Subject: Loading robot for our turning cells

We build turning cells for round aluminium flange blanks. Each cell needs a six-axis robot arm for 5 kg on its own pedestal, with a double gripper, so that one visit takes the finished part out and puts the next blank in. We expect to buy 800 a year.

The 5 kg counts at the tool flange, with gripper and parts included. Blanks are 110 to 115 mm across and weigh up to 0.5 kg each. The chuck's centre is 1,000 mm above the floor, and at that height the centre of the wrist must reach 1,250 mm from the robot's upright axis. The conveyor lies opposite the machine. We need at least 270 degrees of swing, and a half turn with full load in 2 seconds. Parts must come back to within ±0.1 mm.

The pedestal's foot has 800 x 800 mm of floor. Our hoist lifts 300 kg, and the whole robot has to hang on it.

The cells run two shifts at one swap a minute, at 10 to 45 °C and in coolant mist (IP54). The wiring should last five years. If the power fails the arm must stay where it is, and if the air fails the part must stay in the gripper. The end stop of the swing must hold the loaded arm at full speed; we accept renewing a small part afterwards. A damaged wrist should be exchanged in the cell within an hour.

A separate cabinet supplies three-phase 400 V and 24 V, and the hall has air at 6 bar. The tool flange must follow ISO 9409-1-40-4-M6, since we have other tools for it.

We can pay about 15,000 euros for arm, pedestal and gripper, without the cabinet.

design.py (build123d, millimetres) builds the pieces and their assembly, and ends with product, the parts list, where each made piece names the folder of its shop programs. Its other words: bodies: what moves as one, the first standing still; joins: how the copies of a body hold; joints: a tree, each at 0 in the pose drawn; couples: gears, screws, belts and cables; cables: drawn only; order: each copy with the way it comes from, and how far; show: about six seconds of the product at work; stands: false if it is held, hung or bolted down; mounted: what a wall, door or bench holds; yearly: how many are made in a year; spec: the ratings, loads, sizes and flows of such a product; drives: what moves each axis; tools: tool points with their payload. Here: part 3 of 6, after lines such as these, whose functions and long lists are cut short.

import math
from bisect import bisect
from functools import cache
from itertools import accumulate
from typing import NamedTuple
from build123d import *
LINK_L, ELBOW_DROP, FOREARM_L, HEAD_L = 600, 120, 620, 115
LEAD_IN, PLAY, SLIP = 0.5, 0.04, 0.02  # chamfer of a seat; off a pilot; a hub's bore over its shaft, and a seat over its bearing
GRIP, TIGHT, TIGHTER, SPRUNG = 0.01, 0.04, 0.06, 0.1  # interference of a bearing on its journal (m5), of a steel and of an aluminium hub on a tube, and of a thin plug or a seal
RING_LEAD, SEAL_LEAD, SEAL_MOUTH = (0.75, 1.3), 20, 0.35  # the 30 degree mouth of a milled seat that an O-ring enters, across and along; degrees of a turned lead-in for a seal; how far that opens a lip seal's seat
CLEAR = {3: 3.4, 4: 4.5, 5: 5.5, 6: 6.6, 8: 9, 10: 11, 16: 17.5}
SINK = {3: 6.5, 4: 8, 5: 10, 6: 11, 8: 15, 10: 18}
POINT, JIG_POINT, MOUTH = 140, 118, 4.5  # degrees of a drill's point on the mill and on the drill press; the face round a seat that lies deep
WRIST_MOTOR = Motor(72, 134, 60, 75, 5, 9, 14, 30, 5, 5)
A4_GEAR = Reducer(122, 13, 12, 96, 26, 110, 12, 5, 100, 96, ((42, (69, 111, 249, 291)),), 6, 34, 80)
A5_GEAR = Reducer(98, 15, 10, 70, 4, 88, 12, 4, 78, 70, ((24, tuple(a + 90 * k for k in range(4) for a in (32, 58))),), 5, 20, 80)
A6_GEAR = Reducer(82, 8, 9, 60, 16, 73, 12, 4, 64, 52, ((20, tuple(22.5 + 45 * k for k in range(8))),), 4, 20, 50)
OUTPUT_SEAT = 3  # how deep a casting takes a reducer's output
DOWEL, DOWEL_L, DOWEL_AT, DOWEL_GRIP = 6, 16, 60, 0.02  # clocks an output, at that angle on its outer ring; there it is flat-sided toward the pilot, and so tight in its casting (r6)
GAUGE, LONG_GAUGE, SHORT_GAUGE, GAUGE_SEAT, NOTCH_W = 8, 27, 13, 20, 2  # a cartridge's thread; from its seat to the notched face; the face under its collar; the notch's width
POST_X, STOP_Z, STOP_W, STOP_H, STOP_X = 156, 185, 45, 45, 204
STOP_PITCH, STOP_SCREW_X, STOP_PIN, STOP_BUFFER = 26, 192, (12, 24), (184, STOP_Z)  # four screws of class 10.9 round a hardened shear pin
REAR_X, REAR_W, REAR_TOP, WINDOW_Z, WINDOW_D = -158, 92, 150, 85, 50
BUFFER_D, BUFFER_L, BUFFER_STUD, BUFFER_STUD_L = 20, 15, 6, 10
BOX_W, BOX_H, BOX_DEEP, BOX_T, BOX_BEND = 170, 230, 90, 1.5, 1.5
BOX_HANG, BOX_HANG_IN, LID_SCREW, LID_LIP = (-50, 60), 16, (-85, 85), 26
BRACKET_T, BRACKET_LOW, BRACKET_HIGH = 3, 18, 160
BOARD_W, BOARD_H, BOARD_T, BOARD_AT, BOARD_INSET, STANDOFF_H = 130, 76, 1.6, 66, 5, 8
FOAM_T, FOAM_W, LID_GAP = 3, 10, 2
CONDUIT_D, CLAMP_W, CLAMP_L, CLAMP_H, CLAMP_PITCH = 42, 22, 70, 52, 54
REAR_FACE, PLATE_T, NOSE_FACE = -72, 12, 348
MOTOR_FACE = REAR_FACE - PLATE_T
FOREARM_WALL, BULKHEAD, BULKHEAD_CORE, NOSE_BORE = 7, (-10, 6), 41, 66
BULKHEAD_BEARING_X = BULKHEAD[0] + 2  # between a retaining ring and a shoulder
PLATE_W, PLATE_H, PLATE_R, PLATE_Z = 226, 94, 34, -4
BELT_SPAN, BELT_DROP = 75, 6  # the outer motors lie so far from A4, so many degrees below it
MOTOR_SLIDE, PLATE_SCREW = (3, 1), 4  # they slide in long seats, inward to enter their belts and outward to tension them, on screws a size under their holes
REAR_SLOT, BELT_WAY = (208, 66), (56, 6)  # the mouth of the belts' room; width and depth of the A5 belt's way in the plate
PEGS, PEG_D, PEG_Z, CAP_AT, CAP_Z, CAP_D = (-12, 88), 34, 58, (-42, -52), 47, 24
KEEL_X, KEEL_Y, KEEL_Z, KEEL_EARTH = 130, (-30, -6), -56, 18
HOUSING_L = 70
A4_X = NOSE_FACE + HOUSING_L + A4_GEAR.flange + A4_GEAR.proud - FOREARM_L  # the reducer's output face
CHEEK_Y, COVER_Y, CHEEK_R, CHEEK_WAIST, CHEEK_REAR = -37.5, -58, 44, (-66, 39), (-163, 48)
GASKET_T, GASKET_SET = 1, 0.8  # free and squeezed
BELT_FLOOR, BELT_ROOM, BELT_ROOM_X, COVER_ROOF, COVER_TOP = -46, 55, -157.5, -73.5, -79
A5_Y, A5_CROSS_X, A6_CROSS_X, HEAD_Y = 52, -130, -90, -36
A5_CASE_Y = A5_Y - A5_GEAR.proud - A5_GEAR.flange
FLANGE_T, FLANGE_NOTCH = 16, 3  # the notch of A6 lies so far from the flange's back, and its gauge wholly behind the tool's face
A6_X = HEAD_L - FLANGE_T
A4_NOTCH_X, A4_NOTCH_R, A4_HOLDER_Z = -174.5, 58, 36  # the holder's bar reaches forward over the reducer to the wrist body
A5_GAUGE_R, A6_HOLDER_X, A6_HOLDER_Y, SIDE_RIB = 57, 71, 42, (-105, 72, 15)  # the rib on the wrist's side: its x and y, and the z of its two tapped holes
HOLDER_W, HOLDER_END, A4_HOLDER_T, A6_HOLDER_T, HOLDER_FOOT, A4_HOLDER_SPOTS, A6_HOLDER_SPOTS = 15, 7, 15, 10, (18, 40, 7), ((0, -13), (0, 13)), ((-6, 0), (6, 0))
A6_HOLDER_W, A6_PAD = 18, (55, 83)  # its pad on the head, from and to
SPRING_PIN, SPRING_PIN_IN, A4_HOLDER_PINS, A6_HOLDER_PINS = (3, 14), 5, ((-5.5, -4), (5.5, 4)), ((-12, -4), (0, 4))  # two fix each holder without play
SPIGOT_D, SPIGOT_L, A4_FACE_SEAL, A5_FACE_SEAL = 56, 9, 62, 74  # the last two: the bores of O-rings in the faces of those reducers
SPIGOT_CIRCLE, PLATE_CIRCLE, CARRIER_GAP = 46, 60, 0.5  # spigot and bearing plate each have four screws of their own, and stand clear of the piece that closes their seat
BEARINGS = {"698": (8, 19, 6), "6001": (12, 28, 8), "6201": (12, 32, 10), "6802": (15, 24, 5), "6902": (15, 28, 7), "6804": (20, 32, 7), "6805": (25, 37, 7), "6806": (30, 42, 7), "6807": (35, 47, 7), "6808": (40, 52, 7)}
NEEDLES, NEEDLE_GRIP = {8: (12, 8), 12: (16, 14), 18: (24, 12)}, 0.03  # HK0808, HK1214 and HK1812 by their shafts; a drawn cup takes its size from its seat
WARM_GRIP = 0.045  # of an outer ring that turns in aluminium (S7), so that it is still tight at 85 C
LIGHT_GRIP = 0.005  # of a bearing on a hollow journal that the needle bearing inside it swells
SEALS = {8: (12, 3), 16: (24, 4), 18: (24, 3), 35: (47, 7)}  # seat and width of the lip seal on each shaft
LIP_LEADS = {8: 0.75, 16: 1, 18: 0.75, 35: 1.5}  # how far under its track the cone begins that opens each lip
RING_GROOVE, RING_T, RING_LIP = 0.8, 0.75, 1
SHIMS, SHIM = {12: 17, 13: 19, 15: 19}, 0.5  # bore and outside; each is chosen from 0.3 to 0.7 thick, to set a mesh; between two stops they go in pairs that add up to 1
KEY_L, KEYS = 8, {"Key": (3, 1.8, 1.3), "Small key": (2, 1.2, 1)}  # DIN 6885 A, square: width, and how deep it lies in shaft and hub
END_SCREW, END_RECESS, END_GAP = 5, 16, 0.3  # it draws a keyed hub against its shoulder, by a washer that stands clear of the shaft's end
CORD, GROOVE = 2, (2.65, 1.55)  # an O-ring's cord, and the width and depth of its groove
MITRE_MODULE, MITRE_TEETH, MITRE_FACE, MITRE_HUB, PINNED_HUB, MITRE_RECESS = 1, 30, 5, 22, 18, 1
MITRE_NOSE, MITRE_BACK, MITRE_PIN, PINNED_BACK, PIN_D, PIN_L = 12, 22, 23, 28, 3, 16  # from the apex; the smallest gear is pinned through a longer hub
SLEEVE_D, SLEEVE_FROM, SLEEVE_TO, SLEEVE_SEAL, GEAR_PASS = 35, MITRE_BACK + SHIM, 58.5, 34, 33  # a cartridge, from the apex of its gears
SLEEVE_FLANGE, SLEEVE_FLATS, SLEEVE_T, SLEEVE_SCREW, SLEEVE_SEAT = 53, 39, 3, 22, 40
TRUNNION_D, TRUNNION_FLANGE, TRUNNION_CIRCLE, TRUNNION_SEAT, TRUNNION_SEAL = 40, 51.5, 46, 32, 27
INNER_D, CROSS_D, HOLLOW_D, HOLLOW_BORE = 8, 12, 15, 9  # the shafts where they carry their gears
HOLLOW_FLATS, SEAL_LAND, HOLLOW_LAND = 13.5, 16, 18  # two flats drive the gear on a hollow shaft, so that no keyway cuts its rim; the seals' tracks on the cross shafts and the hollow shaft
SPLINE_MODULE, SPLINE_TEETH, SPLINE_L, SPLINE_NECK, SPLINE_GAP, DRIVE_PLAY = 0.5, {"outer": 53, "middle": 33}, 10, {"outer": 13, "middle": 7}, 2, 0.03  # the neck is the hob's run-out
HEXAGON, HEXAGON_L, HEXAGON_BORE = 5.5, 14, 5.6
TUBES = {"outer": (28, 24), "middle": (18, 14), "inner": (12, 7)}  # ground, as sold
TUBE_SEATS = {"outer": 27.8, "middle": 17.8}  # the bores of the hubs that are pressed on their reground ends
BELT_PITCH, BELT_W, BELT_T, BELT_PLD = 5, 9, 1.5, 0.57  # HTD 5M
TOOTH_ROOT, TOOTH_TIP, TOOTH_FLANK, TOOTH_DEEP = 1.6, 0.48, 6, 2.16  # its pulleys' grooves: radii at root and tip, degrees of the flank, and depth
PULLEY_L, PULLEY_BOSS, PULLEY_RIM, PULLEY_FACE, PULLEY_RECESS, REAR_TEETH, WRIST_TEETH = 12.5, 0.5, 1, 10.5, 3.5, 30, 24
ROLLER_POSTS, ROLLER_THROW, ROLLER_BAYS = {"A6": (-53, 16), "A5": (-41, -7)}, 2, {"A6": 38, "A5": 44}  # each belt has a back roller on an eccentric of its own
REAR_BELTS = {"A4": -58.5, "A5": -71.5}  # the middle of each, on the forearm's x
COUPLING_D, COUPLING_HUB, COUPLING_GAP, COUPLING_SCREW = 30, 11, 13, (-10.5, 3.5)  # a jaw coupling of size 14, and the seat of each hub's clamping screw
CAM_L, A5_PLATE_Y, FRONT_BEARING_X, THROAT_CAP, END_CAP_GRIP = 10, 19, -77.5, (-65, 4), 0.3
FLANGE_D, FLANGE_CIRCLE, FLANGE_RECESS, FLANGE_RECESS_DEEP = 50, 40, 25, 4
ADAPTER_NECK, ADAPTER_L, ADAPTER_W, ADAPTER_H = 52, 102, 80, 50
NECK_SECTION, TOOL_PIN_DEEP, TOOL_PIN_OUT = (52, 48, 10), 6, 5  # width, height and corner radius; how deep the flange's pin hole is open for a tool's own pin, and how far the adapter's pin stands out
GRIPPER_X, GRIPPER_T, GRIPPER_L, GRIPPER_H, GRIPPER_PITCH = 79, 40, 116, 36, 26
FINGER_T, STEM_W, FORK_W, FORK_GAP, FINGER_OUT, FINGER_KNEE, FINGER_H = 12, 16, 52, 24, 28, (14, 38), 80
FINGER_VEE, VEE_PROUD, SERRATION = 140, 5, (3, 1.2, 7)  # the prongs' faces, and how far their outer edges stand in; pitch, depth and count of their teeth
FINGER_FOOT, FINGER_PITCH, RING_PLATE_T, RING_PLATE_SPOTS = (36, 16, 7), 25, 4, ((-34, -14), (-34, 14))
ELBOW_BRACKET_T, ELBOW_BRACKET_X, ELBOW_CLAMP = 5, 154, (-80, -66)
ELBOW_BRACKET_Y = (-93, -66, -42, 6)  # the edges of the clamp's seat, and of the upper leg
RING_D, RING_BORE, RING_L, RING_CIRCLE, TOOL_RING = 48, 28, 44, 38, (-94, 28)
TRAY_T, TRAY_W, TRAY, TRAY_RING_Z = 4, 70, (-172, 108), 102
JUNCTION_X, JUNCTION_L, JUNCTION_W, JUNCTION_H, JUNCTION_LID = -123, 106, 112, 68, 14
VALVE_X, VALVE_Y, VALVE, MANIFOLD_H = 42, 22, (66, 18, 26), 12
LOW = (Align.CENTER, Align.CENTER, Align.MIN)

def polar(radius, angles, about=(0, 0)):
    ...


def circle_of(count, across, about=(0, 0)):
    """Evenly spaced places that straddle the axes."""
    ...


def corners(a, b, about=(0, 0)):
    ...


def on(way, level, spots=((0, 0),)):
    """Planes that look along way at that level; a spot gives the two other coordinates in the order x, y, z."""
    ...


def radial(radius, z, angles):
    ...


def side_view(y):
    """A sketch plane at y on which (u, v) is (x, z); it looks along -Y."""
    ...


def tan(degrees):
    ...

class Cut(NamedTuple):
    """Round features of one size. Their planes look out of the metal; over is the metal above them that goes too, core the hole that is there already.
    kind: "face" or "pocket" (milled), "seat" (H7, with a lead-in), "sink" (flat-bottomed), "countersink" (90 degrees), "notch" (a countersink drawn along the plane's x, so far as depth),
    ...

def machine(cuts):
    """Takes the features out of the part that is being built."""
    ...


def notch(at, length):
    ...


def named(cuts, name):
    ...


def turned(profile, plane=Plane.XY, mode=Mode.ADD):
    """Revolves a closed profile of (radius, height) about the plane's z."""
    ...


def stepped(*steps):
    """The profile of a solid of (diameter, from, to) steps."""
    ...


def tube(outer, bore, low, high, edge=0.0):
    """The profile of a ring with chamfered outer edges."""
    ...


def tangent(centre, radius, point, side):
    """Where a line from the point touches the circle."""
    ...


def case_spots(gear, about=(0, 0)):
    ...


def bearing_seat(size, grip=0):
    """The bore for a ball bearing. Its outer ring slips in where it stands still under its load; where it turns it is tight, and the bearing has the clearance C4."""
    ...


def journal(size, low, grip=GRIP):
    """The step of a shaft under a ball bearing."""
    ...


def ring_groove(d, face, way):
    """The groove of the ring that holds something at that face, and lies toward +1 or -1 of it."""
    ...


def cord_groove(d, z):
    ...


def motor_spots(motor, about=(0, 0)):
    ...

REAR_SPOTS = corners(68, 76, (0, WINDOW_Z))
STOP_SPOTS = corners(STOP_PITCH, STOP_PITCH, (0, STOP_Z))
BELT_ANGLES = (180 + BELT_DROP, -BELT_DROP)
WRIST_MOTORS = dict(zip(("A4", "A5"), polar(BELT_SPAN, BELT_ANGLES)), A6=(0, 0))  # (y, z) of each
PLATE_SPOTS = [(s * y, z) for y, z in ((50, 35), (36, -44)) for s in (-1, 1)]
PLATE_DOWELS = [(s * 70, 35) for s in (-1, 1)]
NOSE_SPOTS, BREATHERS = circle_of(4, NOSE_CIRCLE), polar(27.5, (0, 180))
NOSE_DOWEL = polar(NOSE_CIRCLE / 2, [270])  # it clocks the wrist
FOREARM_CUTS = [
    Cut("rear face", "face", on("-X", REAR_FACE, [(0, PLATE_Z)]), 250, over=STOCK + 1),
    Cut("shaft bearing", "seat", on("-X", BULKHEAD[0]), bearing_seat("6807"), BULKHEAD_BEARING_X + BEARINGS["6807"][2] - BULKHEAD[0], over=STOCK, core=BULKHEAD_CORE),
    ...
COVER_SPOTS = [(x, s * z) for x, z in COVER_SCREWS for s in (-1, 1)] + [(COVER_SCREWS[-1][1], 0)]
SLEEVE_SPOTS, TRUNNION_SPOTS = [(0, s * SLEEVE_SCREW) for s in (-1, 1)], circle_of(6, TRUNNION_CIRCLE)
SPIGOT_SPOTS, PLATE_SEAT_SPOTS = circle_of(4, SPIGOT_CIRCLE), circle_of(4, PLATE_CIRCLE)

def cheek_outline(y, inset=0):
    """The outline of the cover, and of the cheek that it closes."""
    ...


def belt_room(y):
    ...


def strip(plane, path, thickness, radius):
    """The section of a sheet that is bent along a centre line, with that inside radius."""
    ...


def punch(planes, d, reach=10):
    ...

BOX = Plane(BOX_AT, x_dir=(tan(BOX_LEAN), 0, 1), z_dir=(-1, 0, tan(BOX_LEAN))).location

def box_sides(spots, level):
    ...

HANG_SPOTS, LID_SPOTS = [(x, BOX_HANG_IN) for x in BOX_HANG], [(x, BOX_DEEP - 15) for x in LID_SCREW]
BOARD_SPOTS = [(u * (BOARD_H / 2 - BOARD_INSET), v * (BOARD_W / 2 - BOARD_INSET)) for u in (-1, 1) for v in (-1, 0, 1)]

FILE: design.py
@cache
def make_lid_gasket():
    """Self-adhesive foam, which the box's rim squeezes by a third"""
    with BuildPart() as gasket:
        with BuildSketch(Plane.XY.offset(BOX_DEEP + LID_GAP)):
            Rectangle(BOX_H, BOX_W - 1)
            RectangleRounded(BOX_H - 2 * FOAM_W, BOX_W - 2 * FOAM_W, 3, mode=Mode.SUBTRACT)
        extrude(amount=-FOAM_T)
    return gasket.part


@cache
def make_box_bracket():
    """A channel on the base's rear post, whose cheeks hold the box at its slant."""
    t, half = BRACKET_T, BOX_W / 2 + 0.1 + BRACKET_T / 2
    edge = [(BOX * Pos(x, 0, 2 * BOX_HANG_IN)).position for x in (-BOX_H, BOX_H)]
    with BuildPart() as bracket:
        extrude(strip(Plane.XY.offset(BRACKET_LOW), [(REAR_X - 170, -half), (REAR_X - t / 2, -half), (REAR_X - t / 2, half), (REAR_X - 170, half)], t, t), BRACKET_HIGH - BRACKET_LOW, (0, 0, 1))
        with BuildSketch(Plane.XZ):
            Polygon(*((p.X, p.Z) for p in edge), *((p.X - 200, p.Z) for p in edge[::-1]), align=None)
        extrude(amount=BOX_W, both=True, mode=Mode.SUBTRACT)
        fillet(bracket.edges().filter_by(Axis.Y).filter_by(lambda e: e.center().X < REAR_X - 50), 6)
        punch(on("-X", REAR_X, [(0, WINDOW_Z)]), WINDOW_D + 6)
        punch(on("-X", REAR_X, REAR_SPOTS), CLEAR[6])
        punch([BOX * plane.location for plane in box_sides(HANG_SPOTS, BOX_W / 2)], CLEAR[5])
    return bracket.part


ELBOW_CLAMP_TAPS = Cut("clamp screws", "tap", on("+X", ELBOW_BRACKET_X, [(ELBOW_CLAMP[0], ELBOW_CLAMP[1] + s * CLAMP_PITCH / 2) for s in (-1, 1)]), 5, ELBOW_BRACKET_T + 2.5)


@cache
def elbow_bracket_blank():
    """An angle under the forearm, whose web reaches out to carry the conduit's clamp."""
    t, x = ELBOW_BRACKET_T, ELBOW_BRACKET_X - ELBOW_BRACKET_T / 2
    root, low, high = KEEL_Z - 2 * t - 2, ELBOW_CLAMP[1] - CLAMP_L / 2, ELBOW_CLAMP[1] + CLAMP_L / 2
    near, tab, step, far = ELBOW_BRACKET_Y
    with BuildPart() as bracket:
        extrude(strip(side_view(far), [(KEEL_X - 12, KEEL_Z - t / 2), (x, KEEL_Z - t / 2), (x, low + 10)], t, t), far - step, (0, -1, 0))
        with BuildSketch(Plane.YZ.offset(x)) as web:
            Polygon((near, low), (far, low), (far, root), (tab, root), (tab, high), (near, high), align=None)
            fillet(web.vertices().filter_by(lambda v: v.X < far - 1 or v.Y < root - 1), 4)
        extrude(amount=t / 2, both=True)
        punch(named(FOREARM_CUTS, "keel screws").at, CLEAR[6], 4 * t)
    return bracket.part


@cache
def make_elbow_bracket():
    with BuildPart() as bracket:
        add(elbow_bracket_blank())
        machine([ELBOW_CLAMP_TAPS])
    return bracket.part


RING_SPOTS = [(-RING_CIRCLE / 2, 0), (RING_CIRCLE / 2, 0)]
JUNCTION_SPOTS = [(-34, 0), (34, 0)]
VALVE_SPOTS = corners(40, 2 * VALVE_Y)


@cache
def make_valve_tray():
    """It lies on the forearm's two pegs, and its front stands up to hold the hose ring."""
    z, x = PEG_Z + TRAY_T / 2, TRAY[1] + TRAY_T / 2
    with BuildPart() as tray:
        extrude(strip(Plane.XZ, [(TRAY[0], z), (x, z), (x, TRAY_RING_Z + RING_D / 2 + 2)], TRAY_T, TRAY_T), TRAY_W / 2, both=True)
        fillet(tray.edges().filter_by(Axis.X).group_by(Axis.Z)[-1], RING_D / 2)
        fillet(tray.edges().filter_by(Axis.Z).group_by(Axis.X)[0], 6)
        punch(named(FOREARM_CUTS, "tray screws").at, CLEAR[5])
        punch(on("+Z", z, [(JUNCTION_X + u, v) for u, v in JUNCTION_SPOTS] + [(VALVE_X + u, v) for u, v in VALVE_SPOTS]), CLEAR[4])
        punch(on("+X", x, [(0, TRAY_RING_Z)]), RING_BORE - 1)
        punch(on("+X", x, [(u, TRAY_RING_Z) for u, _ in RING_SPOTS]), CLEAR[4])
    return tray.part


@cache
def make_ring_plate():
    """It holds the hose ring beside the grippers; x and y are the tool's y and z."""
    with BuildPart() as plate:
        with BuildSketch() as outline:
            with BuildLine():
                a, b = (tangent(TOOL_RING, RING_D / 2 + 2, (-27, s * 22), s) for s in (1, -1))
                ThreePointArc(a, (TOOL_RING[0] - RING_D / 2 - 2, TOOL_RING[1]), b)
                Polyline(b, (-27, -22), (-27, 22), a)
            make_face()
            fillet(outline.vertices().group_by(Axis.X)[-1], 5)
        extrude(amount=RING_PLATE_T)
        punch(on("+Z", 0, [TOOL_RING]), RING_BORE - 1)
        punch(on("+Z", 0, [*RING_PLATE_SPOTS, *((TOOL_RING[0] + u, TOOL_RING[1]) for u, _ in RING_SPOTS)]), CLEAR[4])
    return plate.part


@cache
def make_cover_gasket():
    with BuildPart() as gasket:
        extrude(cheek_outline(COVER_Y, 0.2), GASKET_T)
        extrude(belt_room(COVER_Y), GASKET_T, mode=Mode.SUBTRACT)
        punch(on("-Y", COVER_Y, [ROLLER_POSTS["A6"]]), ROLLER_BAYS["A6"])
        punch(on("-Y", COVER_Y, COVER_SPOTS), CLEAR[5])
    return gasket.part


@cache
def make_resolver_board():
    """The bare board that excites and reads the six resolvers"""
    with BuildPart() as board:
        with BuildSketch():
            RectangleRounded(BOARD_H, BOARD_W, 3)
        extrude(amount=BOARD_T)
        punch(on("+Z", 0, BOARD_SPOTS), 3.2)
    return board.part


# ---------------------------------------------------------------- milled pieces
STOP_BLOCK_CUTS = [
    Cut("screw seats", "sink", on("+X", STOP_X, STOP_SPOTS), SINK[8], STOP_X - STOP_SCREW_X),
    Cut("screws", "drill", on("+X", STOP_SCREW_X, STOP_SPOTS), CLEAR[8], STOP_SCREW_X - POST_X + 1),
    Cut("pin", "ream", on("-X", POST_X, [(0, STOP_Z)]), STOP_PIN[0] + SLIP, STOP_PIN[1] / 2 + 1),
    Cut("buffers", "tap", box_sides([STOP_BUFFER], STOP_W / 2), BUFFER_STUD, BUFFER_STUD_L + 2, point=JIG_POINT),
]


@cache
def make_stop_block():
    with BuildPart() as block:
        with Locations(((POST_X + STOP_X) / 2, 0, STOP_Z)):
            Box(STOP_X - POST_X, STOP_W, STOP_H)
        fillet(block.edges().filter_by(Axis.X), 3)
        machine(STOP_BLOCK_CUTS)
    return block.part


MOTOR_PLATE_CUTS = [
    Cut("A6 motor seat", "seat", on("-X", MOTOR_FACE), WRIST_MOTOR.pilot, PLATE_T + 0.5),
    Cut("motor screws", "tap", on("-X", MOTOR_FACE, [spot for at in WRIST_MOTORS.values() for spot in motor_spots(WRIST_MOTOR, at)]), PLATE_SCREW, PLATE_T + 2),
    Cut("screw seats", "sink", on("-X", MOTOR_FACE, PLATE_SPOTS), 9, 5.5),
    Cut("screws", "drill", on("-X", MOTOR_FACE + 5.5, PLATE_SPOTS), CLEAR[5], PLATE_T - 5),
    Cut("dowels", "ream", on("-X", MOTOR_FACE, PLATE_DOWELS), DOWEL + 0.02, PLATE_T + 1),
]
# The two long seats and the belt's way: the x of the floor, the middle, length and width, angle, and depth toward +x
PLATE_SLOTS = [*((MOTOR_FACE, polar(BELT_SPAN + (MOTOR_SLIDE[1] - MOTOR_SLIDE[0]) / 2, [angle])[0], (WRIST_MOTOR.pilot + 0.2 + sum(MOTOR_SLIDE), WRIST_MOTOR.pilot + 0.2), angle, PLATE_T) for angle in BELT_ANGLES),
               (REAR_FACE - BELT_WAY[1], polar(BELT_SPAN / 2, BELT_ANGLES[1:])[0], (BELT_SPAN + BELT_WAY[0], BELT_WAY[0]), BELT_ANGLES[1], BELT_WAY[1])]


def plate_outline():
    with BuildSketch(Plane.YZ.offset(MOTOR_FACE)) as outline, Locations((0, PLATE_Z)):
        RectangleRounded(PLATE_W, PLATE_H, PLATE_R)
    return outline.sketch


@cache
def make_motor_plate():
    """It closes the belt room and carries the three wrist motors."""
    with BuildPart() as plate:
        extrude(plate_outline(), PLATE_T)
        for face, middle, size, angle, depth in PLATE_SLOTS:
            with BuildSketch(Plane.YZ.offset(face)), Locations(middle):
                SlotOverall(*size, angle)
            extrude(amount=depth, mode=Mode.SUBTRACT)
        machine(MOTOR_PLATE_CUTS)
    return plate.part


FLANGE_SPOTS, FLANGE_PIN, ADAPTER_SCREW_X = circle_of(4, FLANGE_CIRCLE), [(FLANGE_CIRCLE / 2, 0)], 47
GRIPPER_SPOTS = [(s * GRIPPER_PITCH / 2, 0) for s in (-1, 1)]
ADAPTER_CUTS = [
    Cut("screw seats", "sink", on("+X", ADAPTER_L, FLANGE_SPOTS), SINK[6], ADAPTER_L - ADAPTER_SCREW_X),
    Cut("screws", "drill", on("-X", 0, FLANGE_SPOTS), CLEAR[6], ADAPTER_SCREW_X + 1),
    Cut("pin", "ream", on("-X", 0, FLANGE_PIN), DOWEL, DOWEL_L - TOOL_PIN_OUT),
    Cut("ring plate screws", "tap", on("-X", ADAPTER_NECK, RING_PLATE_SPOTS), 4, 9, point=JIG_POINT),
    Cut("gripper screws", "tap", [plane for way, s in (("+Z", 1), ("-Z", -1)) for plane in on(way, s * ADAPTER_H / 2, [(GRIPPER_X + u, v) for u, v in GRIPPER_SPOTS])], 5, 12, point=JIG_POINT),
]


@cache
def make_gripper_adapter():
    """Its pilot, screws and pin fit ISO 9409-1-40-4-M6."""
    with BuildPart() as adapter:
        with BuildSketch(Plane.YZ.offset(ADAPTER_NECK)):
            RectangleRounded(ADAPTER_W, ADAPTER_H, 4)
        extrude(amount=ADAPTER_L - ADAPTER_NECK)
        with BuildSketch(Plane.YZ):
            RectangleRounded(*NECK_SECTION)
        extrude(amount=ADAPTER_NECK)
        turned(stepped((FLANGE_RECESS - PLAY, 0.5 - FLANGE_RECESS_DEEP, 0)), Plane.YZ)
        machine(ADAPTER_CUTS)
    return adapter.part


A4_PIN, A6_PIN, A5_NOTCH = FOREARM_L + A4_NOTCH_X - NOSE_FACE - A4_HOLDER_Z, A6_X + FLANGE_NOTCH - A6_HOLDER_X, A5_GAUGE_R - A6_HOLDER_X  # from the middle of each holder's screws
A4_HOLDER_BAR, A6_HOLDER_BAR = (-HOLDER_FOOT[0] / 2, A4_PIN + HOLDER_END), (A5_NOTCH - 5, A6_PIN + HOLDER_END)
A4_HOLDER_CUTS = [
    Cut("screws", "drill", on("+Z", HOLDER_FOOT[2], A4_HOLDER_SPOTS), CLEAR[5], HOLDER_FOOT[2] + 0.5),
    Cut("pins", "drill", on("+Z", A4_HOLDER_T, A4_HOLDER_PINS), SPRING_PIN[0], A4_HOLDER_T + 0.5),
    Cut("gauge", "tap", on("+Z", A4_HOLDER_T, [(A4_PIN, 0)]), GAUGE, A4_HOLDER_T - HOLDER_FOOT[2] + 2.5),
]
A6_HOLDER_CUTS = [
    Cut("screw seats", "sink", on("+Z", A6_HOLDER_T, A6_HOLDER_SPOTS), SINK[4], 4.2),
    Cut("screws", "drill", on("+Z", A6_HOLDER_T - 4.2, A6_HOLDER_SPOTS), CLEAR[4], A6_HOLDER_T - 3.7),
    Cut("pins", "drill", on("+Z", A6_HOLDER_T, A6_HOLDER_PINS), SPRING_PIN[0], A6_HOLDER_T + 0.5),
    Cut("gauge", "tap", on("+Z", A6_HOLDER_T, [(A6_PIN, 0)]), GAUGE, A6_HOLDER_T + 2.5),
    notch(on("+Z", A6_HOLDER_T, [(A5_NOTCH - 2, 0)]), 8),
]


@cache
def make_a4_gauge_holder():
    with BuildPart() as holder:
        with BuildSketch():
            RectangleRounded(*HOLDER_FOOT[:2], 5)
        extrude(amount=HOLDER_FOOT[2])
        with BuildSketch(Plane.XY.offset(HOLDER_FOOT[2])), Locations((sum(A4_HOLDER_BAR) / 2, 0)):
            RectangleRounded(A4_HOLDER_BAR[1] - A4_HOLDER_BAR[0], HOLDER_W, 5)
        extrude(amount=A4_HOLDER_T - HOLDER_FOOT[2])
        machine(A4_HOLDER_CUTS)
    return holder.part


@cache
def make_a6_gauge_holder():
    """Its tail carries the notch of A5."""
    with BuildPart() as holder:
        with Locations((sum(A6_HOLDER_BAR) / 2, 0)):
            Box(A6_HOLDER_BAR[1] - A6_HOLDER_BAR[0], A6_HOLDER_W, A6_HOLDER_T, align=LOW)
        machine(A6_HOLDER_CUTS)
    return holder.part


FINGER_SPOTS = [(s * FINGER_PITCH / 2, 0) for s in (-1, 1)]
FINGER_CUTS = [Cut("screws", "drill", on("-Z", 0, FINGER_SPOTS), CLEAR[4], FINGER_FOOT[2] + 0.5)]
FINGER_PATH = [(0, 0), (0, FINGER_KNEE[0]), (FINGER_OUT, FINGER_KNEE[1]), (FINGER_OUT, FINGER_H)]


@cache
def finger_form():
    """A cranked stem that ends in a fork, whose two prongs make a serrated vee that centres a round blank."""
    stem, fork, gap, root = STEM_W / 2, FORK_W / 2, FORK_GAP / 2, FINGER_KNEE[1]
    edge, (pitch, depth, count) = FINGER_OUT - FINGER_T / 2 - VEE_PROUD, SERRATION
    with BuildPart() as finger:
        extrude(strip(Plane.YZ, FINGER_PATH, FINGER_T, 4), fork, both=True)
        with BuildSketch(Plane.YZ):
            Polygon((FINGER_OUT, root + 3), (FINGER_OUT, FINGER_H), (edge, FINGER_H), (edge, root + 3 + FINGER_OUT - edge), align=None)
        extrude(amount=fork, both=True)
        for side in (-1, 1):
            inward = Vector(-side * tan(FINGER_VEE / 2), 1, 0)
            face = Plane((side * fork, edge, 0), x_dir=(0, 0, 1), z_dir=inward * side)
            teeth = [(FINGER_H - 2 - k * pitch - u, v) for k in range(count) for u, v in ((0, 0), (depth, depth), (2 * depth, 0))]
            with BuildSketch(face):
                Polygon((FINGER_H, 0), *teeth, (root + 12, 0), (root + 12, -FINGER_T), (FINGER_H, -FINGER_T), align=None)
            extrude(amount=fork, both=True, mode=Mode.SUBTRACT)
        with BuildSketch(Plane.XZ) as front:
            half = [(stem, -1), (stem, root - 6), (fork, root + 8), (fork, FINGER_H - 1), (gap, FINGER_H - 1), (gap, root + 12)]
            Polygon(*half, *((-u, v) for u, v in half[::-1]), align=None)
            fillet(front.vertices().filter_by(lambda v: v.Y > 0), 4)
        extrude(amount=2 * FINGER_OUT, both=True, mode=Mode.INTERSECT)
        Box(*FINGER_FOOT, align=LOW)
    return finger.part


@cache
def make_finger():
    with BuildPart() as finger:
        add(finger_form())
        machine(FINGER_CUTS)
    return finger.part


# ---------------------------------------------------------------- turned pieces
def involute(base, radius):
    angle = math.acos(min(base / radius, 1))
    return math.tan(angle) - angle


class Drive(NamedTuple):
    """The form by which a shaft turns its hub, from low to high: so many teeth of a spline, or so many flats, so far across. The play comes off the shaft."""
    low: float
    high: float
    count: int
    across: float = 0
    hub: bool = False

    def outline(self):
        play, step = DRIVE_PLAY * (not self.hub), 360 / self.count
        if self.across:
            size = self.across - play
            return corners(size, 2 * size) if self.count == 2 else polar(size / 2 / math.cos(math.pi / self.count), [step * (k + 0.5) for k in range(self.count)])
        pitch = SPLINE_MODULE * self.count / 2
        base, flank = pitch * math.cos(math.radians(20)), (pitch - 1.25 * SPLINE_MODULE, pitch, pitch + 1.2 * SPLINE_MODULE)
        half = [math.degrees((math.pi * SPLINE_MODULE / 2 - play) / 2 / pitch + involute(base, pitch) - involute(base, r)) for r in flank]
        return [polar(r, [step * k + s * angle])[0] for k in range(self.count) for s in (-1, 1) for r, angle in list(zip(flank, half))[::-s]]


def eased(steps, edge, leads, side):
    """(radius, z) along outer steps (side +1) or bores (-1), with both ends chamfered, and a cone on the corner at each (z, across) of the leads."""
    points = stepped(*steps)[1:-1]
    cones = {points[0][1]: (edge, edge), points[-1][1]: (edge, edge), **{z: (across, across / tan(SEAL_LEAD)) for z, across in leads}}
    for z, (across, run) in cones.items():
        k = max((k for k, (_, at) in enumerate(points) if at == z), key=lambda k: side * points[k][0])
        r, onward = points[k][0], k + 1 < len(points) and points[k + 1][1] > z
        points[k:k + 1] = [(r - side * across, z), (r, z + run)] if onward else [(r, z - run), (r - side * across, z)]
    return [p for p, before in zip(points, [None, *points]) if not before or math.dist(p, before) > 1e-6]


class Turned(NamedTuple):
    """A piece about z: (diameter, from, to) of each outer step and each bore, of the grooves outside and the recesses inside, and of the keyseats, which look along +x;
    (z, across) of the cones that lead a seal onto a step or into a bore; the holes that follow; the keyway's width and its reach toward +x; and its splines and flats."""
    outside: tuple
    bores: tuple = ()
    cuts: tuple = ()
    grooves: tuple = ()
    recesses: tuple = ()
    keyseats: tuple = ()
    keyway: tuple = ()
    edge: float = LEAD_IN
    leads: tuple = ()
    mouths: tuple = ()
    drives: tuple = ()

    def outer(self):
        return eased(self.outside, self.edge, self.leads, 1)

    def inner(self):
        return eased(self.bores, min(self.edge, 0.3), self.mouths, -1)


def cut_keyway(width, reach):
    Box(reach, width, FOREARM_L, align=(Align.MIN, Align.CENTER, Align.CENTER), mode=Mode.SUBTRACT)


def turn(piece):
    """Adds a turned piece, with its grooves, keyseats and holes, to the part that is being built."""
    outer = piece.outer()
    turned(outer + (piece.inner()[::-1] if piece.bores else [(0, outer[-1][1]), (0, outer[0][1])]))
    for d, low, high in piece.grooves:
        turned(tube(d + 6, d, low, high), mode=Mode.SUBTRACT)
    for recess in piece.recesses:
        turned(stepped(recess), mode=Mode.SUBTRACT)
    for d, low, high in piece.keyseats:
        width, deep, _ = KEYS[key_for(d)]
        with BuildSketch(on("+X", d / 2 - deep, [(0, (low + high) / 2)])[0]) as seat:
            SlotOverall(high - low, width, 90)
        extrude(seat.sketch, width, mode=Mode.SUBTRACT)
    if piece.keyway:
        cut_keyway(*piece.keyway)
    for drive in piece.drives:
        with BuildSketch(Plane.XY.offset(drive.low)) as form:
            if not drive.hub:
                Circle(max(d for d, _, _ in piece.outside) + 2)
            Polygon(*drive.outline(), align=None, mode=Mode.ADD if drive.hub else Mode.SUBTRACT)
        extrude(form.sketch, drive.high - drive.low, (0, 0, 1), mode=Mode.SUBTRACT)
    machine(piece.cuts)


def lathe_part(piece):
    with BuildPart() as part:
        turn(piece)
    return part.part


def key_for(d):
    return "Key" if d > INNER_D else "Small key"


def keyseat(d, z, run_out=0):
    """For the key whose middle is at z; it may run out at the shaft's lower (-1) or upper (+1) end."""
    width = KEYS[key_for(d)][0]
    return d, z - KEY_L / 2 - width * (run_out < 0), z + KEY_L / 2 + width * (run_out > 0)


def keyway(d):
    width, _, deep = KEYS[key_for(d)]
    return width + SLIP, d / 2 + deep


def plain_tube(name, low, high, cuts=()):
    outer, bore = TUBES[name]
    return Turned(((outer, low, high),), ((bore, low, high),), cuts, edge=0.3)


def seated_tube(name, low, high):
    """Its ends are ground for the pulley at the rear and the socket at the front."""
    seat, rear, front = TUBE_SEATS[name], low + SOCKET_L + 1, high - SOCKET_L - 1
    return plain_tube(name, low, high)._replace(outside=((seat + TIGHTER, low, rear), (TUBES[name][0], rear, front), (seat + TIGHT, front, high)))


def spline_end(name, low):
    """The steps of a stub's spline and of the neck behind it, and its teeth."""
    teeth, high = SPLINE_TEETH[name], low + SPLINE_L
    return ((SPLINE_MODULE * (teeth + 2), low, high), (SPLINE_MODULE * (teeth - 2.6), high, high + SPLINE_NECK[name])), Drive(low, high, teeth)


def spline_socket(name, d, end):
    """Pressed on a tube's end; the broach goes right through it."""
    teeth, low, high = SPLINE_TEETH[name], end - SOCKET_L, end + SPLINE_GAP + SPLINE_L
    return Turned(((d, low, high),), ((TUBE_SEATS[name], low, end), (SPLINE_MODULE * (teeth - 1.6), end, high)), mouths=((high, 0.6),), drives=(Drive(end, high, teeth, hub=True),))


def cam_at(face, gear):
    """Where a reducer's wave generator begins, from the face of its output."""
    return face - gear.proud - gear.flange - gear.back + 1

HOSE_RING = Turned(tuple((RING_D - 3 * (k % 2), RING_L * k / 7, RING_L * (k + 1) / 7) for k in range(7)), ((RING_BORE, 0, RING_L),), (Cut("screws", "tap", on("-Z", 0, RING_SPOTS), 4, 11, point=JIG_POINT),), edge=1)

# The three long shafts, along the forearm's x. Each is a tube that is located at the rear, and whose socket slides on a stub. The stubs run in bearings of their own, and come off with the wrist.
A4_CAM_X, A4_BEARINGS, A4_SEAL_X, A4_STUB_END = cam_at(A4_X + FOREARM_L, A4_GEAR), (356, 370), 345, 437
A4_BEARING_W, A4_BEARINGS_END = BEARINGS["6806"][2], A4_BEARINGS[1] + BEARINGS["6806"][2]
DISTANCE_RING = (30.1, 33.5, A4_BEARINGS[1] - A4_BEARINGS[0] - A4_BEARING_W)  # between their inner rings: bore, outside and length
A5_APEX, A6_APEX = FOREARM_L + A5_CROSS_X, FOREARM_L + A6_CROSS_X
SPIGOT_X, MIDDLE_BEARING_X = FOREARM_L + A4_X - OUTPUT_SEAT, A5_APEX - SLEEVE_FROM - BEARINGS["6902"][2]
MOTOR_TIP, MOTOR_SHOULDER = MOTOR_FACE + WRIST_MOTOR.reach, MOTOR_FACE + 6.5
COUPLING_END = MOTOR_TIP + COUPLING_GAP + COUPLING_HUB
REAR_BEARING_X, REAR_NEEDLE_X, FRONT_NEEDLE_X, MIDDLE_NEEDLE_X, SOCKET_L = -26.5, -29, 426.5, 424, 20
MIDDLE_SEAL_X, INNER_SEAL_X = MIDDLE_NEEDLE_X - 1 - SEALS[18][1], FRONT_NEEDLE_X - 1 - SEALS[8][1]
OUTER_STUB_X, MIDDLE_STUB_X, INNER_STUB_X, FRONT_X = 319, 402, 383, FOREARM_L + FRONT_BEARING_X
OUTER_END, MIDDLE_END, INNER_END = OUTER_STUB_X - SPLINE_GAP, MIDDLE_STUB_X - SPLINE_GAP, INNER_STUB_X + HEXAGON_L - SPLINE_GAP
OUTER_TUBE, MIDDLE_TUBE = seated_tube("outer", 1, OUTER_END), seated_tube("middle", REAR_NEEDLE_X + NEEDLES[12][1], MIDDLE_END)
OUTER_SOCKET, MIDDLE_SOCKET = spline_socket("outer", 32, OUTER_END), spline_socket("middle", 21, MIDDLE_END)
INNER_SOCKET = Turned(((9, INNER_END - HEXAGON_L, INNER_END),), ((HEXAGON_BORE, INNER_END - HEXAGON_L, INNER_END),), mouths=((INNER_END, 0.7),), drives=(Drive(INNER_END - HEXAGON_L, INNER_END, 6, HEXAGON, True),), edge=0.3)
INNER_SHAFT = plain_tube("inner", COUPLING_END - COUPLING_HUB, INNER_END, (Cut("socket's seat", "ream", on("+Z", INNER_END), INNER_SOCKET.outside[0][0] - NEEDLE_GRIP, HEXAGON_L, point=JIG_POINT),))
# The two thin shafts are of shafting that is sold ground to j5, and so are tight in their bearings. Each enters its lip seal by its thinner end, so that no groove or hole passes the lip
THIN_D, THIN_END, INNER_LEAD_X = INNER_D + GRIP, INNER_D - 2 * LIP_LEADS[8], INNER_STUB_X + HEXAGON_L + 1
INNER_STUB = Turned(((THIN_END, INNER_STUB_X, INNER_LEAD_X), (THIN_D, INNER_LEAD_X, FRONT_X + BEARINGS["698"][2] + RING_GROOVE + RING_LIP)),
                    cuts=(Cut("pin", "ream", radial(THIN_D / 2, A6_APEX - MITRE_PIN, [0]), PIN_D - NEEDLE_GRIP, INNER_D + 1, point=JIG_POINT),), grooves=(ring_groove(8, FRONT_X, -1), ring_groove(8, FRONT_X + BEARINGS["698"][2], 1)),
                    leads=((INNER_STUB_X, 0.9), (INNER_LEAD_X, (THIN_D - THIN_END) / 2)), drives=(Drive(INNER_STUB_X, INNER_STUB_X + HEXAGON_L, 6, HEXAGON),), edge=0.3)
A4_KEY_X, A4_NOSE_X, GEAR_KEY = A4_CAM_X + CAM_L / 2, A4_CAM_X + CAM_L + 2.5, -MITRE_BACK + 0.5 + KEY_L / 2
(OUTER_SPLINE, OUTER_TEETH), (MIDDLE_SPLINE, MIDDLE_TEETH) = spline_end("outer", OUTER_STUB_X), spline_end("middle", MIDDLE_STUB_X)
OUTER_STUB = Turned((*OUTER_SPLINE, (35, OUTER_SPLINE[-1][2], A4_BEARINGS[0]), (30 + GRIP, A4_BEARINGS[0], A4_BEARINGS_END), (30, A4_BEARINGS_END, A4_NOSE_X), (28, A4_NOSE_X, A4_STUB_END)),
                    ((22, OUTER_STUB_X, MIDDLE_SEAL_X), (NEEDLES[18][0] - NEEDLE_GRIP, MIDDLE_SEAL_X, A4_STUB_END)), grooves=(ring_groove(30, A4_CAM_X + CAM_L, 1),), keyseats=(keyseat(30, A4_KEY_X),),
                    leads=((A4_BEARINGS[0], LIP_LEADS[35]),), mouths=((A4_STUB_END, SEAL_MOUTH),), drives=(OUTER_TEETH,))
GEAR_RING, FLATS_FROM = SHIM - MITRE_NOSE, 0.2 - SLEEVE_FROM  # from the apex: the ring on a hollow shaft, behind which the gear lies between two shims, and the end of its flats
HOLLOW_NOSE, NEEDLE_END, INNER_MOUTH = GEAR_RING + RING_GROOVE + RING_LIP, FRONT_NEEDLE_X + NEEDLES[8][1], (12.4, INNER_SEAL_X - 1)
MIDDLE_NOSE = A5_APEX + HOLLOW_NOSE
MIDDLE_STUB = Turned((*MIDDLE_SPLINE, (18, MIDDLE_SPLINE[-1][2], MIDDLE_BEARING_X), journal("6902", MIDDLE_BEARING_X), (HOLLOW_D, A5_APEX - SLEEVE_FROM, MIDDLE_NOSE)),
                     ((INNER_MOUTH[0], MIDDLE_STUB_X, INNER_MOUTH[1]), (NEEDLES[8][0] - NEEDLE_GRIP, INNER_MOUTH[1], NEEDLE_END), (HOLLOW_BORE, NEEDLE_END, MIDDLE_NOSE)), grooves=(ring_groove(15, A5_APEX + GEAR_RING, 1),),
                     leads=((MIDDLE_BEARING_X, LIP_LEADS[18]),), mouths=((INNER_MOUTH[1], (INNER_MOUTH[0] - NEEDLES[8][0] + NEEDLE_GRIP) / 2),),
                     drives=(MIDDLE_TEETH, Drive(A5_APEX + FLATS_FROM, MIDDLE_NOSE, 2, HOLLOW_FLATS)), edge=0.3)
SPIGOT_SEAT, SPIGOT_SCREW_Z = MIDDLE_BEARING_X - SPIGOT_X, 5.5
SPIGOT = Turned(((SPIGOT_D - PLAY, 0, SPIGOT_L), (36, SPIGOT_L, SPIGOT_SEAT + 9)), ((24, 0, SPIGOT_SEAT), (bearing_seat("6902"), SPIGOT_SEAT, SPIGOT_SEAT + 9)), (
    Cut("screw seats", "sink", on("+Z", SPIGOT_L, SPIGOT_SPOTS), SINK[3], SPIGOT_L - SPIGOT_SCREW_Z),
    Cut("screws", "drill", on("+Z", SPIGOT_SCREW_Z, SPIGOT_SPOTS), CLEAR[3], SPIGOT_SCREW_Z + 0.5)), recesses=(ring_groove(28, SPIGOT_SEAT + 7, 1),))
HOUSING_FLAT, HOUSING_DRAIN, HOLDER_FLAT = A4_GEAR.across / 2 - 1.5, 37, A4_NOTCH_R + SHORT_GAUGE - A4_HOLDER_T
A4_HOLDER = radial(HOLDER_FLAT, A4_HOLDER_Z, [0])[0]
A4_SEAL_Z, A4_SEAT_Z, A4_RING_Z, A4_PILOT_Z = A4_SEAL_X - NOSE_FACE, A4_BEARINGS[0] - NOSE_FACE, A4_BEARINGS_END - NOSE_FACE, HOUSING_L - A4_GEAR.back - 1
A4_HOUSING = Turned(((NOSE_BORE + 6 - PLAY, -5, 0), (A4_GEAR.across, 0, HOUSING_L)), (
    (SEALS[35][0], -5, A4_SEAL_Z + SEALS[35][1]), (38, A4_SEAL_Z + SEALS[35][1], A4_SEAT_Z), (bearing_seat("6806"), A4_SEAT_Z, A4_RING_Z + 2),
    (84, A4_RING_Z + 2, A4_PILOT_Z), (A4_GEAR.pilot, A4_PILOT_Z, HOUSING_L)), (
    Cut("nose screws", "tap", on("-Z", 0, NOSE_SPOTS), 6, 13),
    Cut("nose dowel", "ream", on("-Z", 0, NOSE_DOWEL), DOWEL + SLIP, DOWEL_L / 2 + 1),
    Cut("A4 case screws", "tap", on("+Z", HOUSING_L, case_spots(A4_GEAR)), 5, 10),
    Cut("side flat", "face", radial(HOUSING_FLAT, A4_HOLDER_Z, [180]), 44, over=2),
    Cut("holder face", "face", [A4_HOLDER], 44, over=A4_GEAR.across / 2 - HOLDER_FLAT + 0.5),
    Cut("holder screws", "tap", [A4_HOLDER.shift_origin(A4_HOLDER.from_local_coords(spot)) for spot in A4_HOLDER_SPOTS], 5, 10.5),
    Cut("holder pins", "drill", [A4_HOLDER.shift_origin(A4_HOLDER.from_local_coords(spot)) for spot in A4_HOLDER_PINS], SPRING_PIN[0], SPRING_PIN_IN + 0.3),
    Cut("drain face", "sink", radial(HOUSING_FLAT, HOUSING_DRAIN, [270]), 16, over=2),
    Cut("drain", "tap", radial(HOUSING_FLAT, HOUSING_DRAIN, [270]), 10, 16)), recesses=(ring_groove(42, A4_RING_Z, 1),), mouths=((-5, 2 * SEAL_MOUTH), (HOUSING_L, CORD / 2)))


# The cartridges of the bevel gears, each from its gear's apex down -z
def sleeve(end, seat, sealed=True):
    """It slips into its bore, and two screws hold its flange on the seat; the bearings' outer rings bear on the two sides of its middle."""
    outside = ((SLEEVE_D - PLAY, -end, -seat - SLEEVE_T), (SLEEVE_FLANGE, -seat - SLEEVE_T, -seat), (SLEEVE_D - PLAY, -seat, -SLEEVE_FROM))
    bores = ((bearing_seat("6001"), -end, 8 - end), (SEALS[SEAL_LAND][0], 8 - end, -SLEEVE_FROM - 8), (bearing_seat("6001"), -SLEEVE_FROM - 8, -SLEEVE_FROM))
    return Turned(outside[end == seat + SLEEVE_T:], bores, (Cut("screws", "drill", on("-Z", -seat - SLEEVE_T, SLEEVE_SPOTS), CLEAR[4], SLEEVE_T + 0.5),),
                  grooves=(cord_groove(SLEEVE_D, -SLEEVE_SEAL),) * sealed, mouths=((-SLEEVE_FROM - 8, SEAL_MOUTH),) * sealed)


def cartridge_shaft(end, hub, sealed=True):
    """A land for the seal between two journals, and beyond them the keyed seats of the gear and of a hub so long."""
    nose, tail = -MITRE_NOSE - MITRE_RECESS - END_GAP, -end - hub + END_GAP
    return Turned(((CROSS_D, tail, -end), journal("6001", -end), (SEAL_LAND if sealed else 15, 8 - end, -SLEEVE_FROM - 8), journal("6001", -SLEEVE_FROM - 8), (CROSS_D, -SLEEVE_FROM, nose)),
                  cuts=(Cut("end screws", "tap", on("+Z", nose) + on("-Z", tail), END_SCREW, 10, point=JIG_POINT),), keyseats=(keyseat(CROSS_D, GEAR_KEY, 1), keyseat(CROSS_D, hub_key(end, hub), -1)),
                  leads=((8 - end, LIP_LEADS[SEAL_LAND]),) * sealed, edge=0.3)


def hub_key(end, hub):
    return -end - hub + 0.5 + KEY_L / 2


INNER_BELT, OUTER_BELT, PULLEY_HUB = BELT_FLOOR, -SLEEVE_TO, PULLEY_L - PULLEY_RECESS  # where the pulleys of A6 and A5 begin
A6_CAM_X, A5_CAM_Y = cam_at(A6_X, A6_GEAR), 26.5
A6_CAM_HUB = A6_CAM_X + CAM_L - SLEEVE_TO
SHORT_SLEEVE, LONG_SLEEVE, HEAD_SLEEVE = sleeve(-INNER_BELT, SLEEVE_SEAT), sleeve(SLEEVE_TO, SLEEVE_SEAT), sleeve(SLEEVE_TO, SLEEVE_TO - SLEEVE_T, False)
A6_CROSS_SHAFT, A5_CROSS_SHAFT, A6_SHAFT = cartridge_shaft(-INNER_BELT, PULLEY_HUB), cartridge_shaft(SLEEVE_TO, PULLEY_HUB), cartridge_shaft(SLEEVE_TO, A6_CAM_HUB, False)

# On A5, along the wrist's y: the trunnion with the hollow shaft, the A5 shaft inside that, and the hub of the wave generator in its plate
TRUNNION = Turned((journal("6808", BELT_FLOOR), (TRUNNION_D, BELT_FLOOR + 7, -TRUNNION_SEAT - SLEEVE_T), (TRUNNION_FLANGE, -TRUNNION_SEAT - SLEEVE_T, -TRUNNION_SEAT), (TRUNNION_D - PLAY, -TRUNNION_SEAT, -SLEEVE_FROM)),
                  ((bearing_seat("6804"), BELT_FLOOR, BELT_FLOOR + 7), (SEALS[HOLLOW_LAND][0], BELT_FLOOR + 7, -SLEEVE_FROM - 7), (bearing_seat("6902"), -SLEEVE_FROM - 7, -SLEEVE_FROM)),
                  (Cut("screws", "drill", on("-Z", -TRUNNION_SEAT - SLEEVE_T, TRUNNION_SPOTS), CLEAR[3], SLEEVE_T + 0.5),), grooves=(cord_groove(TRUNNION_D, -TRUNNION_SEAL),), mouths=((-SLEEVE_FROM - 7, SEAL_MOUTH),))
A5_BEARING_Y, A5_SEAL_Y, A5_RING_Y, HOLLOW_SEAL_Y = -56, -48, -68.5, -36.5
A5_HUB_TOP, A5_HUB_KEY, A5_PULLEY_KEY = A5_CAM_Y + CAM_L, A5_CAM_Y + CAM_L / 2, A5_RING_Y + 1.5 + KEY_L / 2
A5_LEAD_Y, A5_HEXAGON_Y = 24, 26  # the shaft is centred in the hub before its cone, and drives it beyond
A5_SHAFT = Turned(((THIN_D, A5_RING_Y - RING_GROOVE - RING_LIP, A5_LEAD_Y), (THIN_END, A5_LEAD_Y, A5_HUB_TOP)), grooves=(ring_groove(8, A5_RING_Y, -1), ring_groove(8, A5_BEARING_Y + BEARINGS["698"][2], 1)),
                  keyseats=(keyseat(INNER_D, A5_PULLEY_KEY),), leads=((A5_LEAD_Y, (THIN_D - THIN_END) / 2),), drives=(Drive(A5_HEXAGON_Y - 1, A5_HUB_TOP, 6, HEXAGON),), edge=0.3)
A5_HUB_END = A5_PLATE_Y - RING_GROOVE - RING_LIP
A5_HUB = Turned(((HOLLOW_D + GRIP, A5_HUB_END, A5_HUB_TOP), (19, A5_HUB_TOP, A5_HUB_TOP + 1)), ((THIN_D + SLIP, A5_HUB_END, A5_HEXAGON_Y), (HEXAGON_BORE, A5_HEXAGON_Y, A5_HUB_TOP + 1)),
                grooves=(ring_groove(15, A5_PLATE_Y, -1),), keyseats=(keyseat(HOLLOW_D, A5_HUB_KEY),), mouths=((A5_HEXAGON_Y, 0.5),), drives=(Drive(A5_HEXAGON_Y, A5_HUB_TOP + 1, 6, HEXAGON, True),), edge=0.3)
A5_PLATE_RIM, A5_PLATE_TOP, PLATE_SCREW_Y = A5_CASE_Y - A5_GEAR.back - CARRIER_GAP, A5_PLATE_Y + BEARINGS["6802"][2] + RING_GROOVE + RING_LIP, A5_PLATE_Y + 1.8
BEARING_PLATE = Turned(((40, A5_PLATE_Y - 1, A5_PLATE_Y), (A5_GEAR.pilot - SLIP, A5_PLATE_Y, A5_PLATE_RIM), (40, A5_PLATE_RIM, A5_PLATE_TOP)), ((21, A5_PLATE_Y - 1, A5_PLATE_Y), (bearing_seat("6802"), A5_PLATE_Y, A5_PLATE_TOP)), (
    Cut("screw seats", "sink", on("+Z", A5_PLATE_RIM, PLATE_SEAT_SPOTS), SINK[3], A5_PLATE_RIM - PLATE_SCREW_Y),
    Cut("screws", "drill", on("+Z", PLATE_SCREW_Y, PLATE_SEAT_SPOTS), CLEAR[3], PLATE_SCREW_Y - A5_PLATE_Y + 0.5)), recesses=(ring_groove(24, A5_PLATE_Y + BEARINGS["6802"][2], 1),), edge=0.3)
ROLLER_BORE, ROLLER_D, ROLLER_W = BEARINGS["6201"]
BELT_MID = PULLEY_BOSS + PULLEY_RIM + 0.5 + BELT_W / 2  # from where its pulleys begin
ROLLER_TOP, ECCENTRIC_L, ECCENTRIC_FLATS, SPACER_D = BELT_MID + ROLLER_W / 2, 13.5, 15, 8
ECCENTRIC = Turned(((ROLLER_BORE + GRIP, 0, ROLLER_TOP), (17, ROLLER_TOP, ECCENTRIC_L)), cuts=(
    Cut("screw", "drill", on("+Z", ECCENTRIC_L, [(-ROLLER_THROW, 0)]), CLEAR[4], ECCENTRIC_L + 0.5),
    Cut("screw seat", "countersink", on("+Z", ECCENTRIC_L, [(-ROLLER_THROW, 0)]), 9)), edge=0.3)


class Pulley(NamedTuple):
    """A turned blank with HTD 5M teeth, which run from its flange toward +1 or -1 of z."""
    blank: Turned
    teeth: int
    flange: float
    way: int


def pitch_r(teeth):
    return teeth * BELT_PITCH / (2 * math.pi)


def tip_r(teeth):
    return round(pitch_r(teeth) - BELT_PLD, 2)


def rim(teeth, flange, way):
    """The steps of a flange and of the teeth that run from its face."""
    steps = ((round(2 * tip_r(teeth) + 3) - 0.2, *sorted((flange, flange - way * PULLEY_RIM))), (2 * tip_r(teeth), *sorted((flange, flange + way * PULLEY_FACE))))
    return steps[::way]


def motor_pulley(axis):
    """Keyed on the whole length of the motor's shaft, with the belt over that shaft."""
    flange, end = REAR_BELTS[axis] - BELT_W / 2 - 0.5, MOTOR_TIP + 1
    steps = ((24, MOTOR_SHOULDER, flange - PULLEY_RIM), *rim(REAR_TEETH, flange, 1), (24, flange + PULLEY_FACE, end))
    blank = Turned(tuple(step for step in steps if step[1] < step[2]), ((WRIST_MOTOR.shaft + SLIP, MOTOR_SHOULDER, end),), keyway=(WRIST_MOTOR.key + SLIP, key_top(WRIST_MOTOR) + 0.3), edge=0.2)
    return Pulley(blank, REAR_TEETH, flange, 1)


def key_top(motor):
    return motor.shaft / 2 + 0.4 * motor.key


def flanged(teeth, flange, way, before, after, bores, **more):
    """A pulley with the steps that lie before and after its flange and teeth."""
    return Pulley(Turned((*before, *rim(teeth, flange, way), *after), bores, edge=0.2, **more), teeth, flange, way)


A4_MOTOR_PULLEY, A5_MOTOR_PULLEY = motor_pulley("A4"), motor_pulley("A5")
A4_FLANGE_X, A5_FLANGE_X = (REAR_BELTS[axis] + BELT_W / 2 + 0.5 for axis in ("A4", "A5"))
OUTER_FROM, MIDDLE_TUBE_FROM, BELL_END = OUTER_TUBE.outside[0][1], MIDDLE_TUBE.outside[0][1], REAR_BEARING_X - 0.5
# The outer pulley is a bell round the middle one, and is warmed to take its bearing; the middle one is a bell round the coupling of A6
OUTER_PULLEY = flanged(REAR_TEETH, A4_FLANGE_X, -1, (), ((43, A4_FLANGE_X + PULLEY_RIM, BULKHEAD[0] - 5), (38.5, BULKHEAD[0] - 5, BULKHEAD_BEARING_X), journal("6807", BULKHEAD_BEARING_X), (34.5, BULKHEAD_BEARING_X + 7, OUTER_FROM + SOCKET_L)),
                       ((37.6, A4_FLANGE_X - PULLEY_FACE, BELL_END - 1), (bearing_seat("6805", WARM_GRIP), BELL_END - 1, REAR_BEARING_X + 7), (33, REAR_BEARING_X + 7, BELL_END + 9),
                        (26, BELL_END + 9, OUTER_FROM), (TUBE_SEATS["outer"], OUTER_FROM, OUTER_FROM + SOCKET_L)))
MIDDLE_PULLEY = flanged(REAR_TEETH, A5_FLANGE_X, -1, (), ((36, A5_FLANGE_X + PULLEY_RIM, BELL_END), (28.5, BELL_END, REAR_BEARING_X), journal("6805", REAR_BEARING_X, LIGHT_GRIP), (24.5, REAR_BEARING_X + 7, OUTER_FROM - 2)),
                        ((32.5, A5_FLANGE_X - PULLEY_FACE, REAR_NEEDLE_X), (NEEDLES[12][0] - NEEDLE_GRIP, REAR_NEEDLE_X, MIDDLE_TUBE_FROM), (TUBE_SEATS["middle"], MIDDLE_TUBE_FROM, OUTER_FROM - 2)))
TEETH_FROM = PULLEY_BOSS + PULLEY_RIM  # from a pulley's end, where it bears on an inner ring
WRIST_PULLEY = flanged(WRIST_TEETH, TEETH_FROM - PULLEY_L - PULLEY_BOSS, 1, (), ((17, -PULLEY_L + PULLEY_RIM + PULLEY_FACE, 0),),
                       ((END_RECESS, -PULLEY_L, -PULLEY_HUB), (CROSS_D + SLIP, -PULLEY_HUB, 0)), keyway=keyway(CROSS_D))
A5_PULLEY = flanged(WRIST_TEETH, OUTER_BELT - TEETH_FROM, -1, (), ((11.2, OUTER_BELT - PULLEY_BOSS, A5_BEARING_Y),),
                    ((END_RECESS, OUTER_BELT - TEETH_FROM - PULLEY_FACE, A5_RING_Y), (THIN_D + SLIP, A5_RING_Y, A5_BEARING_Y)), keyway=keyway(INNER_D))
HOLLOW_SEAT = A5_BEARING_Y + BEARINGS["698"][2]
HOLLOW_SHAFT = flanged(WRIST_TEETH, INNER_BELT - TEETH_FROM, -1, (),
                       ((23, INNER_BELT - PULLEY_BOSS, INNER_BELT), journal("6804", INNER_BELT), (HOLLOW_LAND, INNER_BELT + 7, -SLEEVE_FROM - 7), journal("6902", -SLEEVE_FROM - 7), (HOLLOW_D, -SLEEVE_FROM, HOLLOW_NOSE)),
                       ((bearing_seat("698", GRIP), INNER_BELT - TEETH_FROM - PULLEY_FACE, HOLLOW_SEAT), (SEALS[8][0], HOLLOW_SEAT, A5_SEAL_Y + SEALS[8][1]), (HOLLOW_BORE, A5_SEAL_Y + SEALS[8][1], HOLLOW_NOSE)),
                       grooves=(ring_groove(15, GEAR_RING, 1),), recesses=(ring_groove(19, A5_BEARING_Y, -1),), leads=((-SLEEVE_FROM - 7, LIP_LEADS[HOLLOW_LAND]),), mouths=((HOLLOW_SEAT, SEAL_MOUTH),),
                       drives=(Drive(FLATS_FROM, HOLLOW_NOSE, 2, HOLLOW_FLATS),))


def tooth_gap(teeth):
    """One side of the groove that lies along +x: the middle of its root's arc, the two ends of its flank, and the middle and the end of the arc at its tip."""
    outer, a = tip_r(teeth), math.radians(TOOTH_FLANK)
    root, along_flank, across = Vector(outer - TOOTH_DEEP + TOOTH_ROOT, 0), Vector(math.cos(a), math.sin(a)), Vector(-math.sin(a), math.cos(a))
    start = root + across * (TOOTH_ROOT + TOOTH_TIP)
    run = math.sqrt(start.dot(along_flank) ** 2 - start.length**2 + (outer - TOOTH_TIP) ** 2) - start.dot(along_flank)
    tip = start + along_flank * run
    return root, root + across * TOOTH_ROOT, tip - across * TOOTH_TIP, tip, tip.normalized() * outer


def pulley_part(pulley):
    root, low, high, tip, land = tooth_gap(pulley.teeth)
    with BuildSketch() as gap:
        with BuildLine():
            ThreePointArc((low.X, -low.Y), root - (TOOTH_ROOT, 0), low)
            for s in (1, -1):
                Line((low.X, s * low.Y), (high.X, s * high.Y))
                RadiusArc((high.X, s * high.Y), (land.X, s * land.Y), -s * TOOTH_TIP)
            Polyline(land, land + (1, 0), (land.X + 1, -land.Y), (land.X, -land.Y))
        make_face()
    with BuildPart() as part:
        turn(pulley.blank)
        with BuildSketch(Plane.XY.offset(pulley.flange)), PolarLocations(0, pulley.teeth):
            add(gap.sketch)
        extrude(amount=PULLEY_FACE, dir=(0, 0, pulley.way), mode=Mode.SUBTRACT)
    return part.part


def make_a4_housing():
    """It holds the A4 reducer on the forearm's nose, with the bearings and the seal of its input."""
    return lathe_part(A4_HOUSING)


def make_spigot():
    """It centres the wrist body on the A4 reducer, and carries the middle stub's locating bearing"""
    return lathe_part(SPIGOT)


def make_sleeve(piece):
    """With two bearings, a shaft and a mitre gear it makes a cartridge; flats on its flange let two lie side by side"""
    with BuildPart() as part:
        turn(piece)
        if piece.grooves:
            Box(SLEEVE_FLATS, 2 * SLEEVE_FLANGE, 2 * SLEEVE_TO, mode=Mode.INTERSECT)
    return part.part


def make_short_sleeve():
    return make_sleeve(SHORT_SLEEVE)


def make_long_sleeve():
    return make_sleeve(LONG_SLEEVE)


def make_head_sleeve():
    return make_sleeve(HEAD_SLEEVE)


def make_trunnion():
    """It carries the head in the cover's cheek, and the hollow shaft inside itself"""
    return lathe_part(TRUNNION)


def make_bearing_plate():
    """It is screwed into the head, and its bearing takes the wave generator's thrust both ways"""
    return lathe_part(BEARING_PLATE)


def make_a5_hub():
    return lathe_part(A5_HUB)
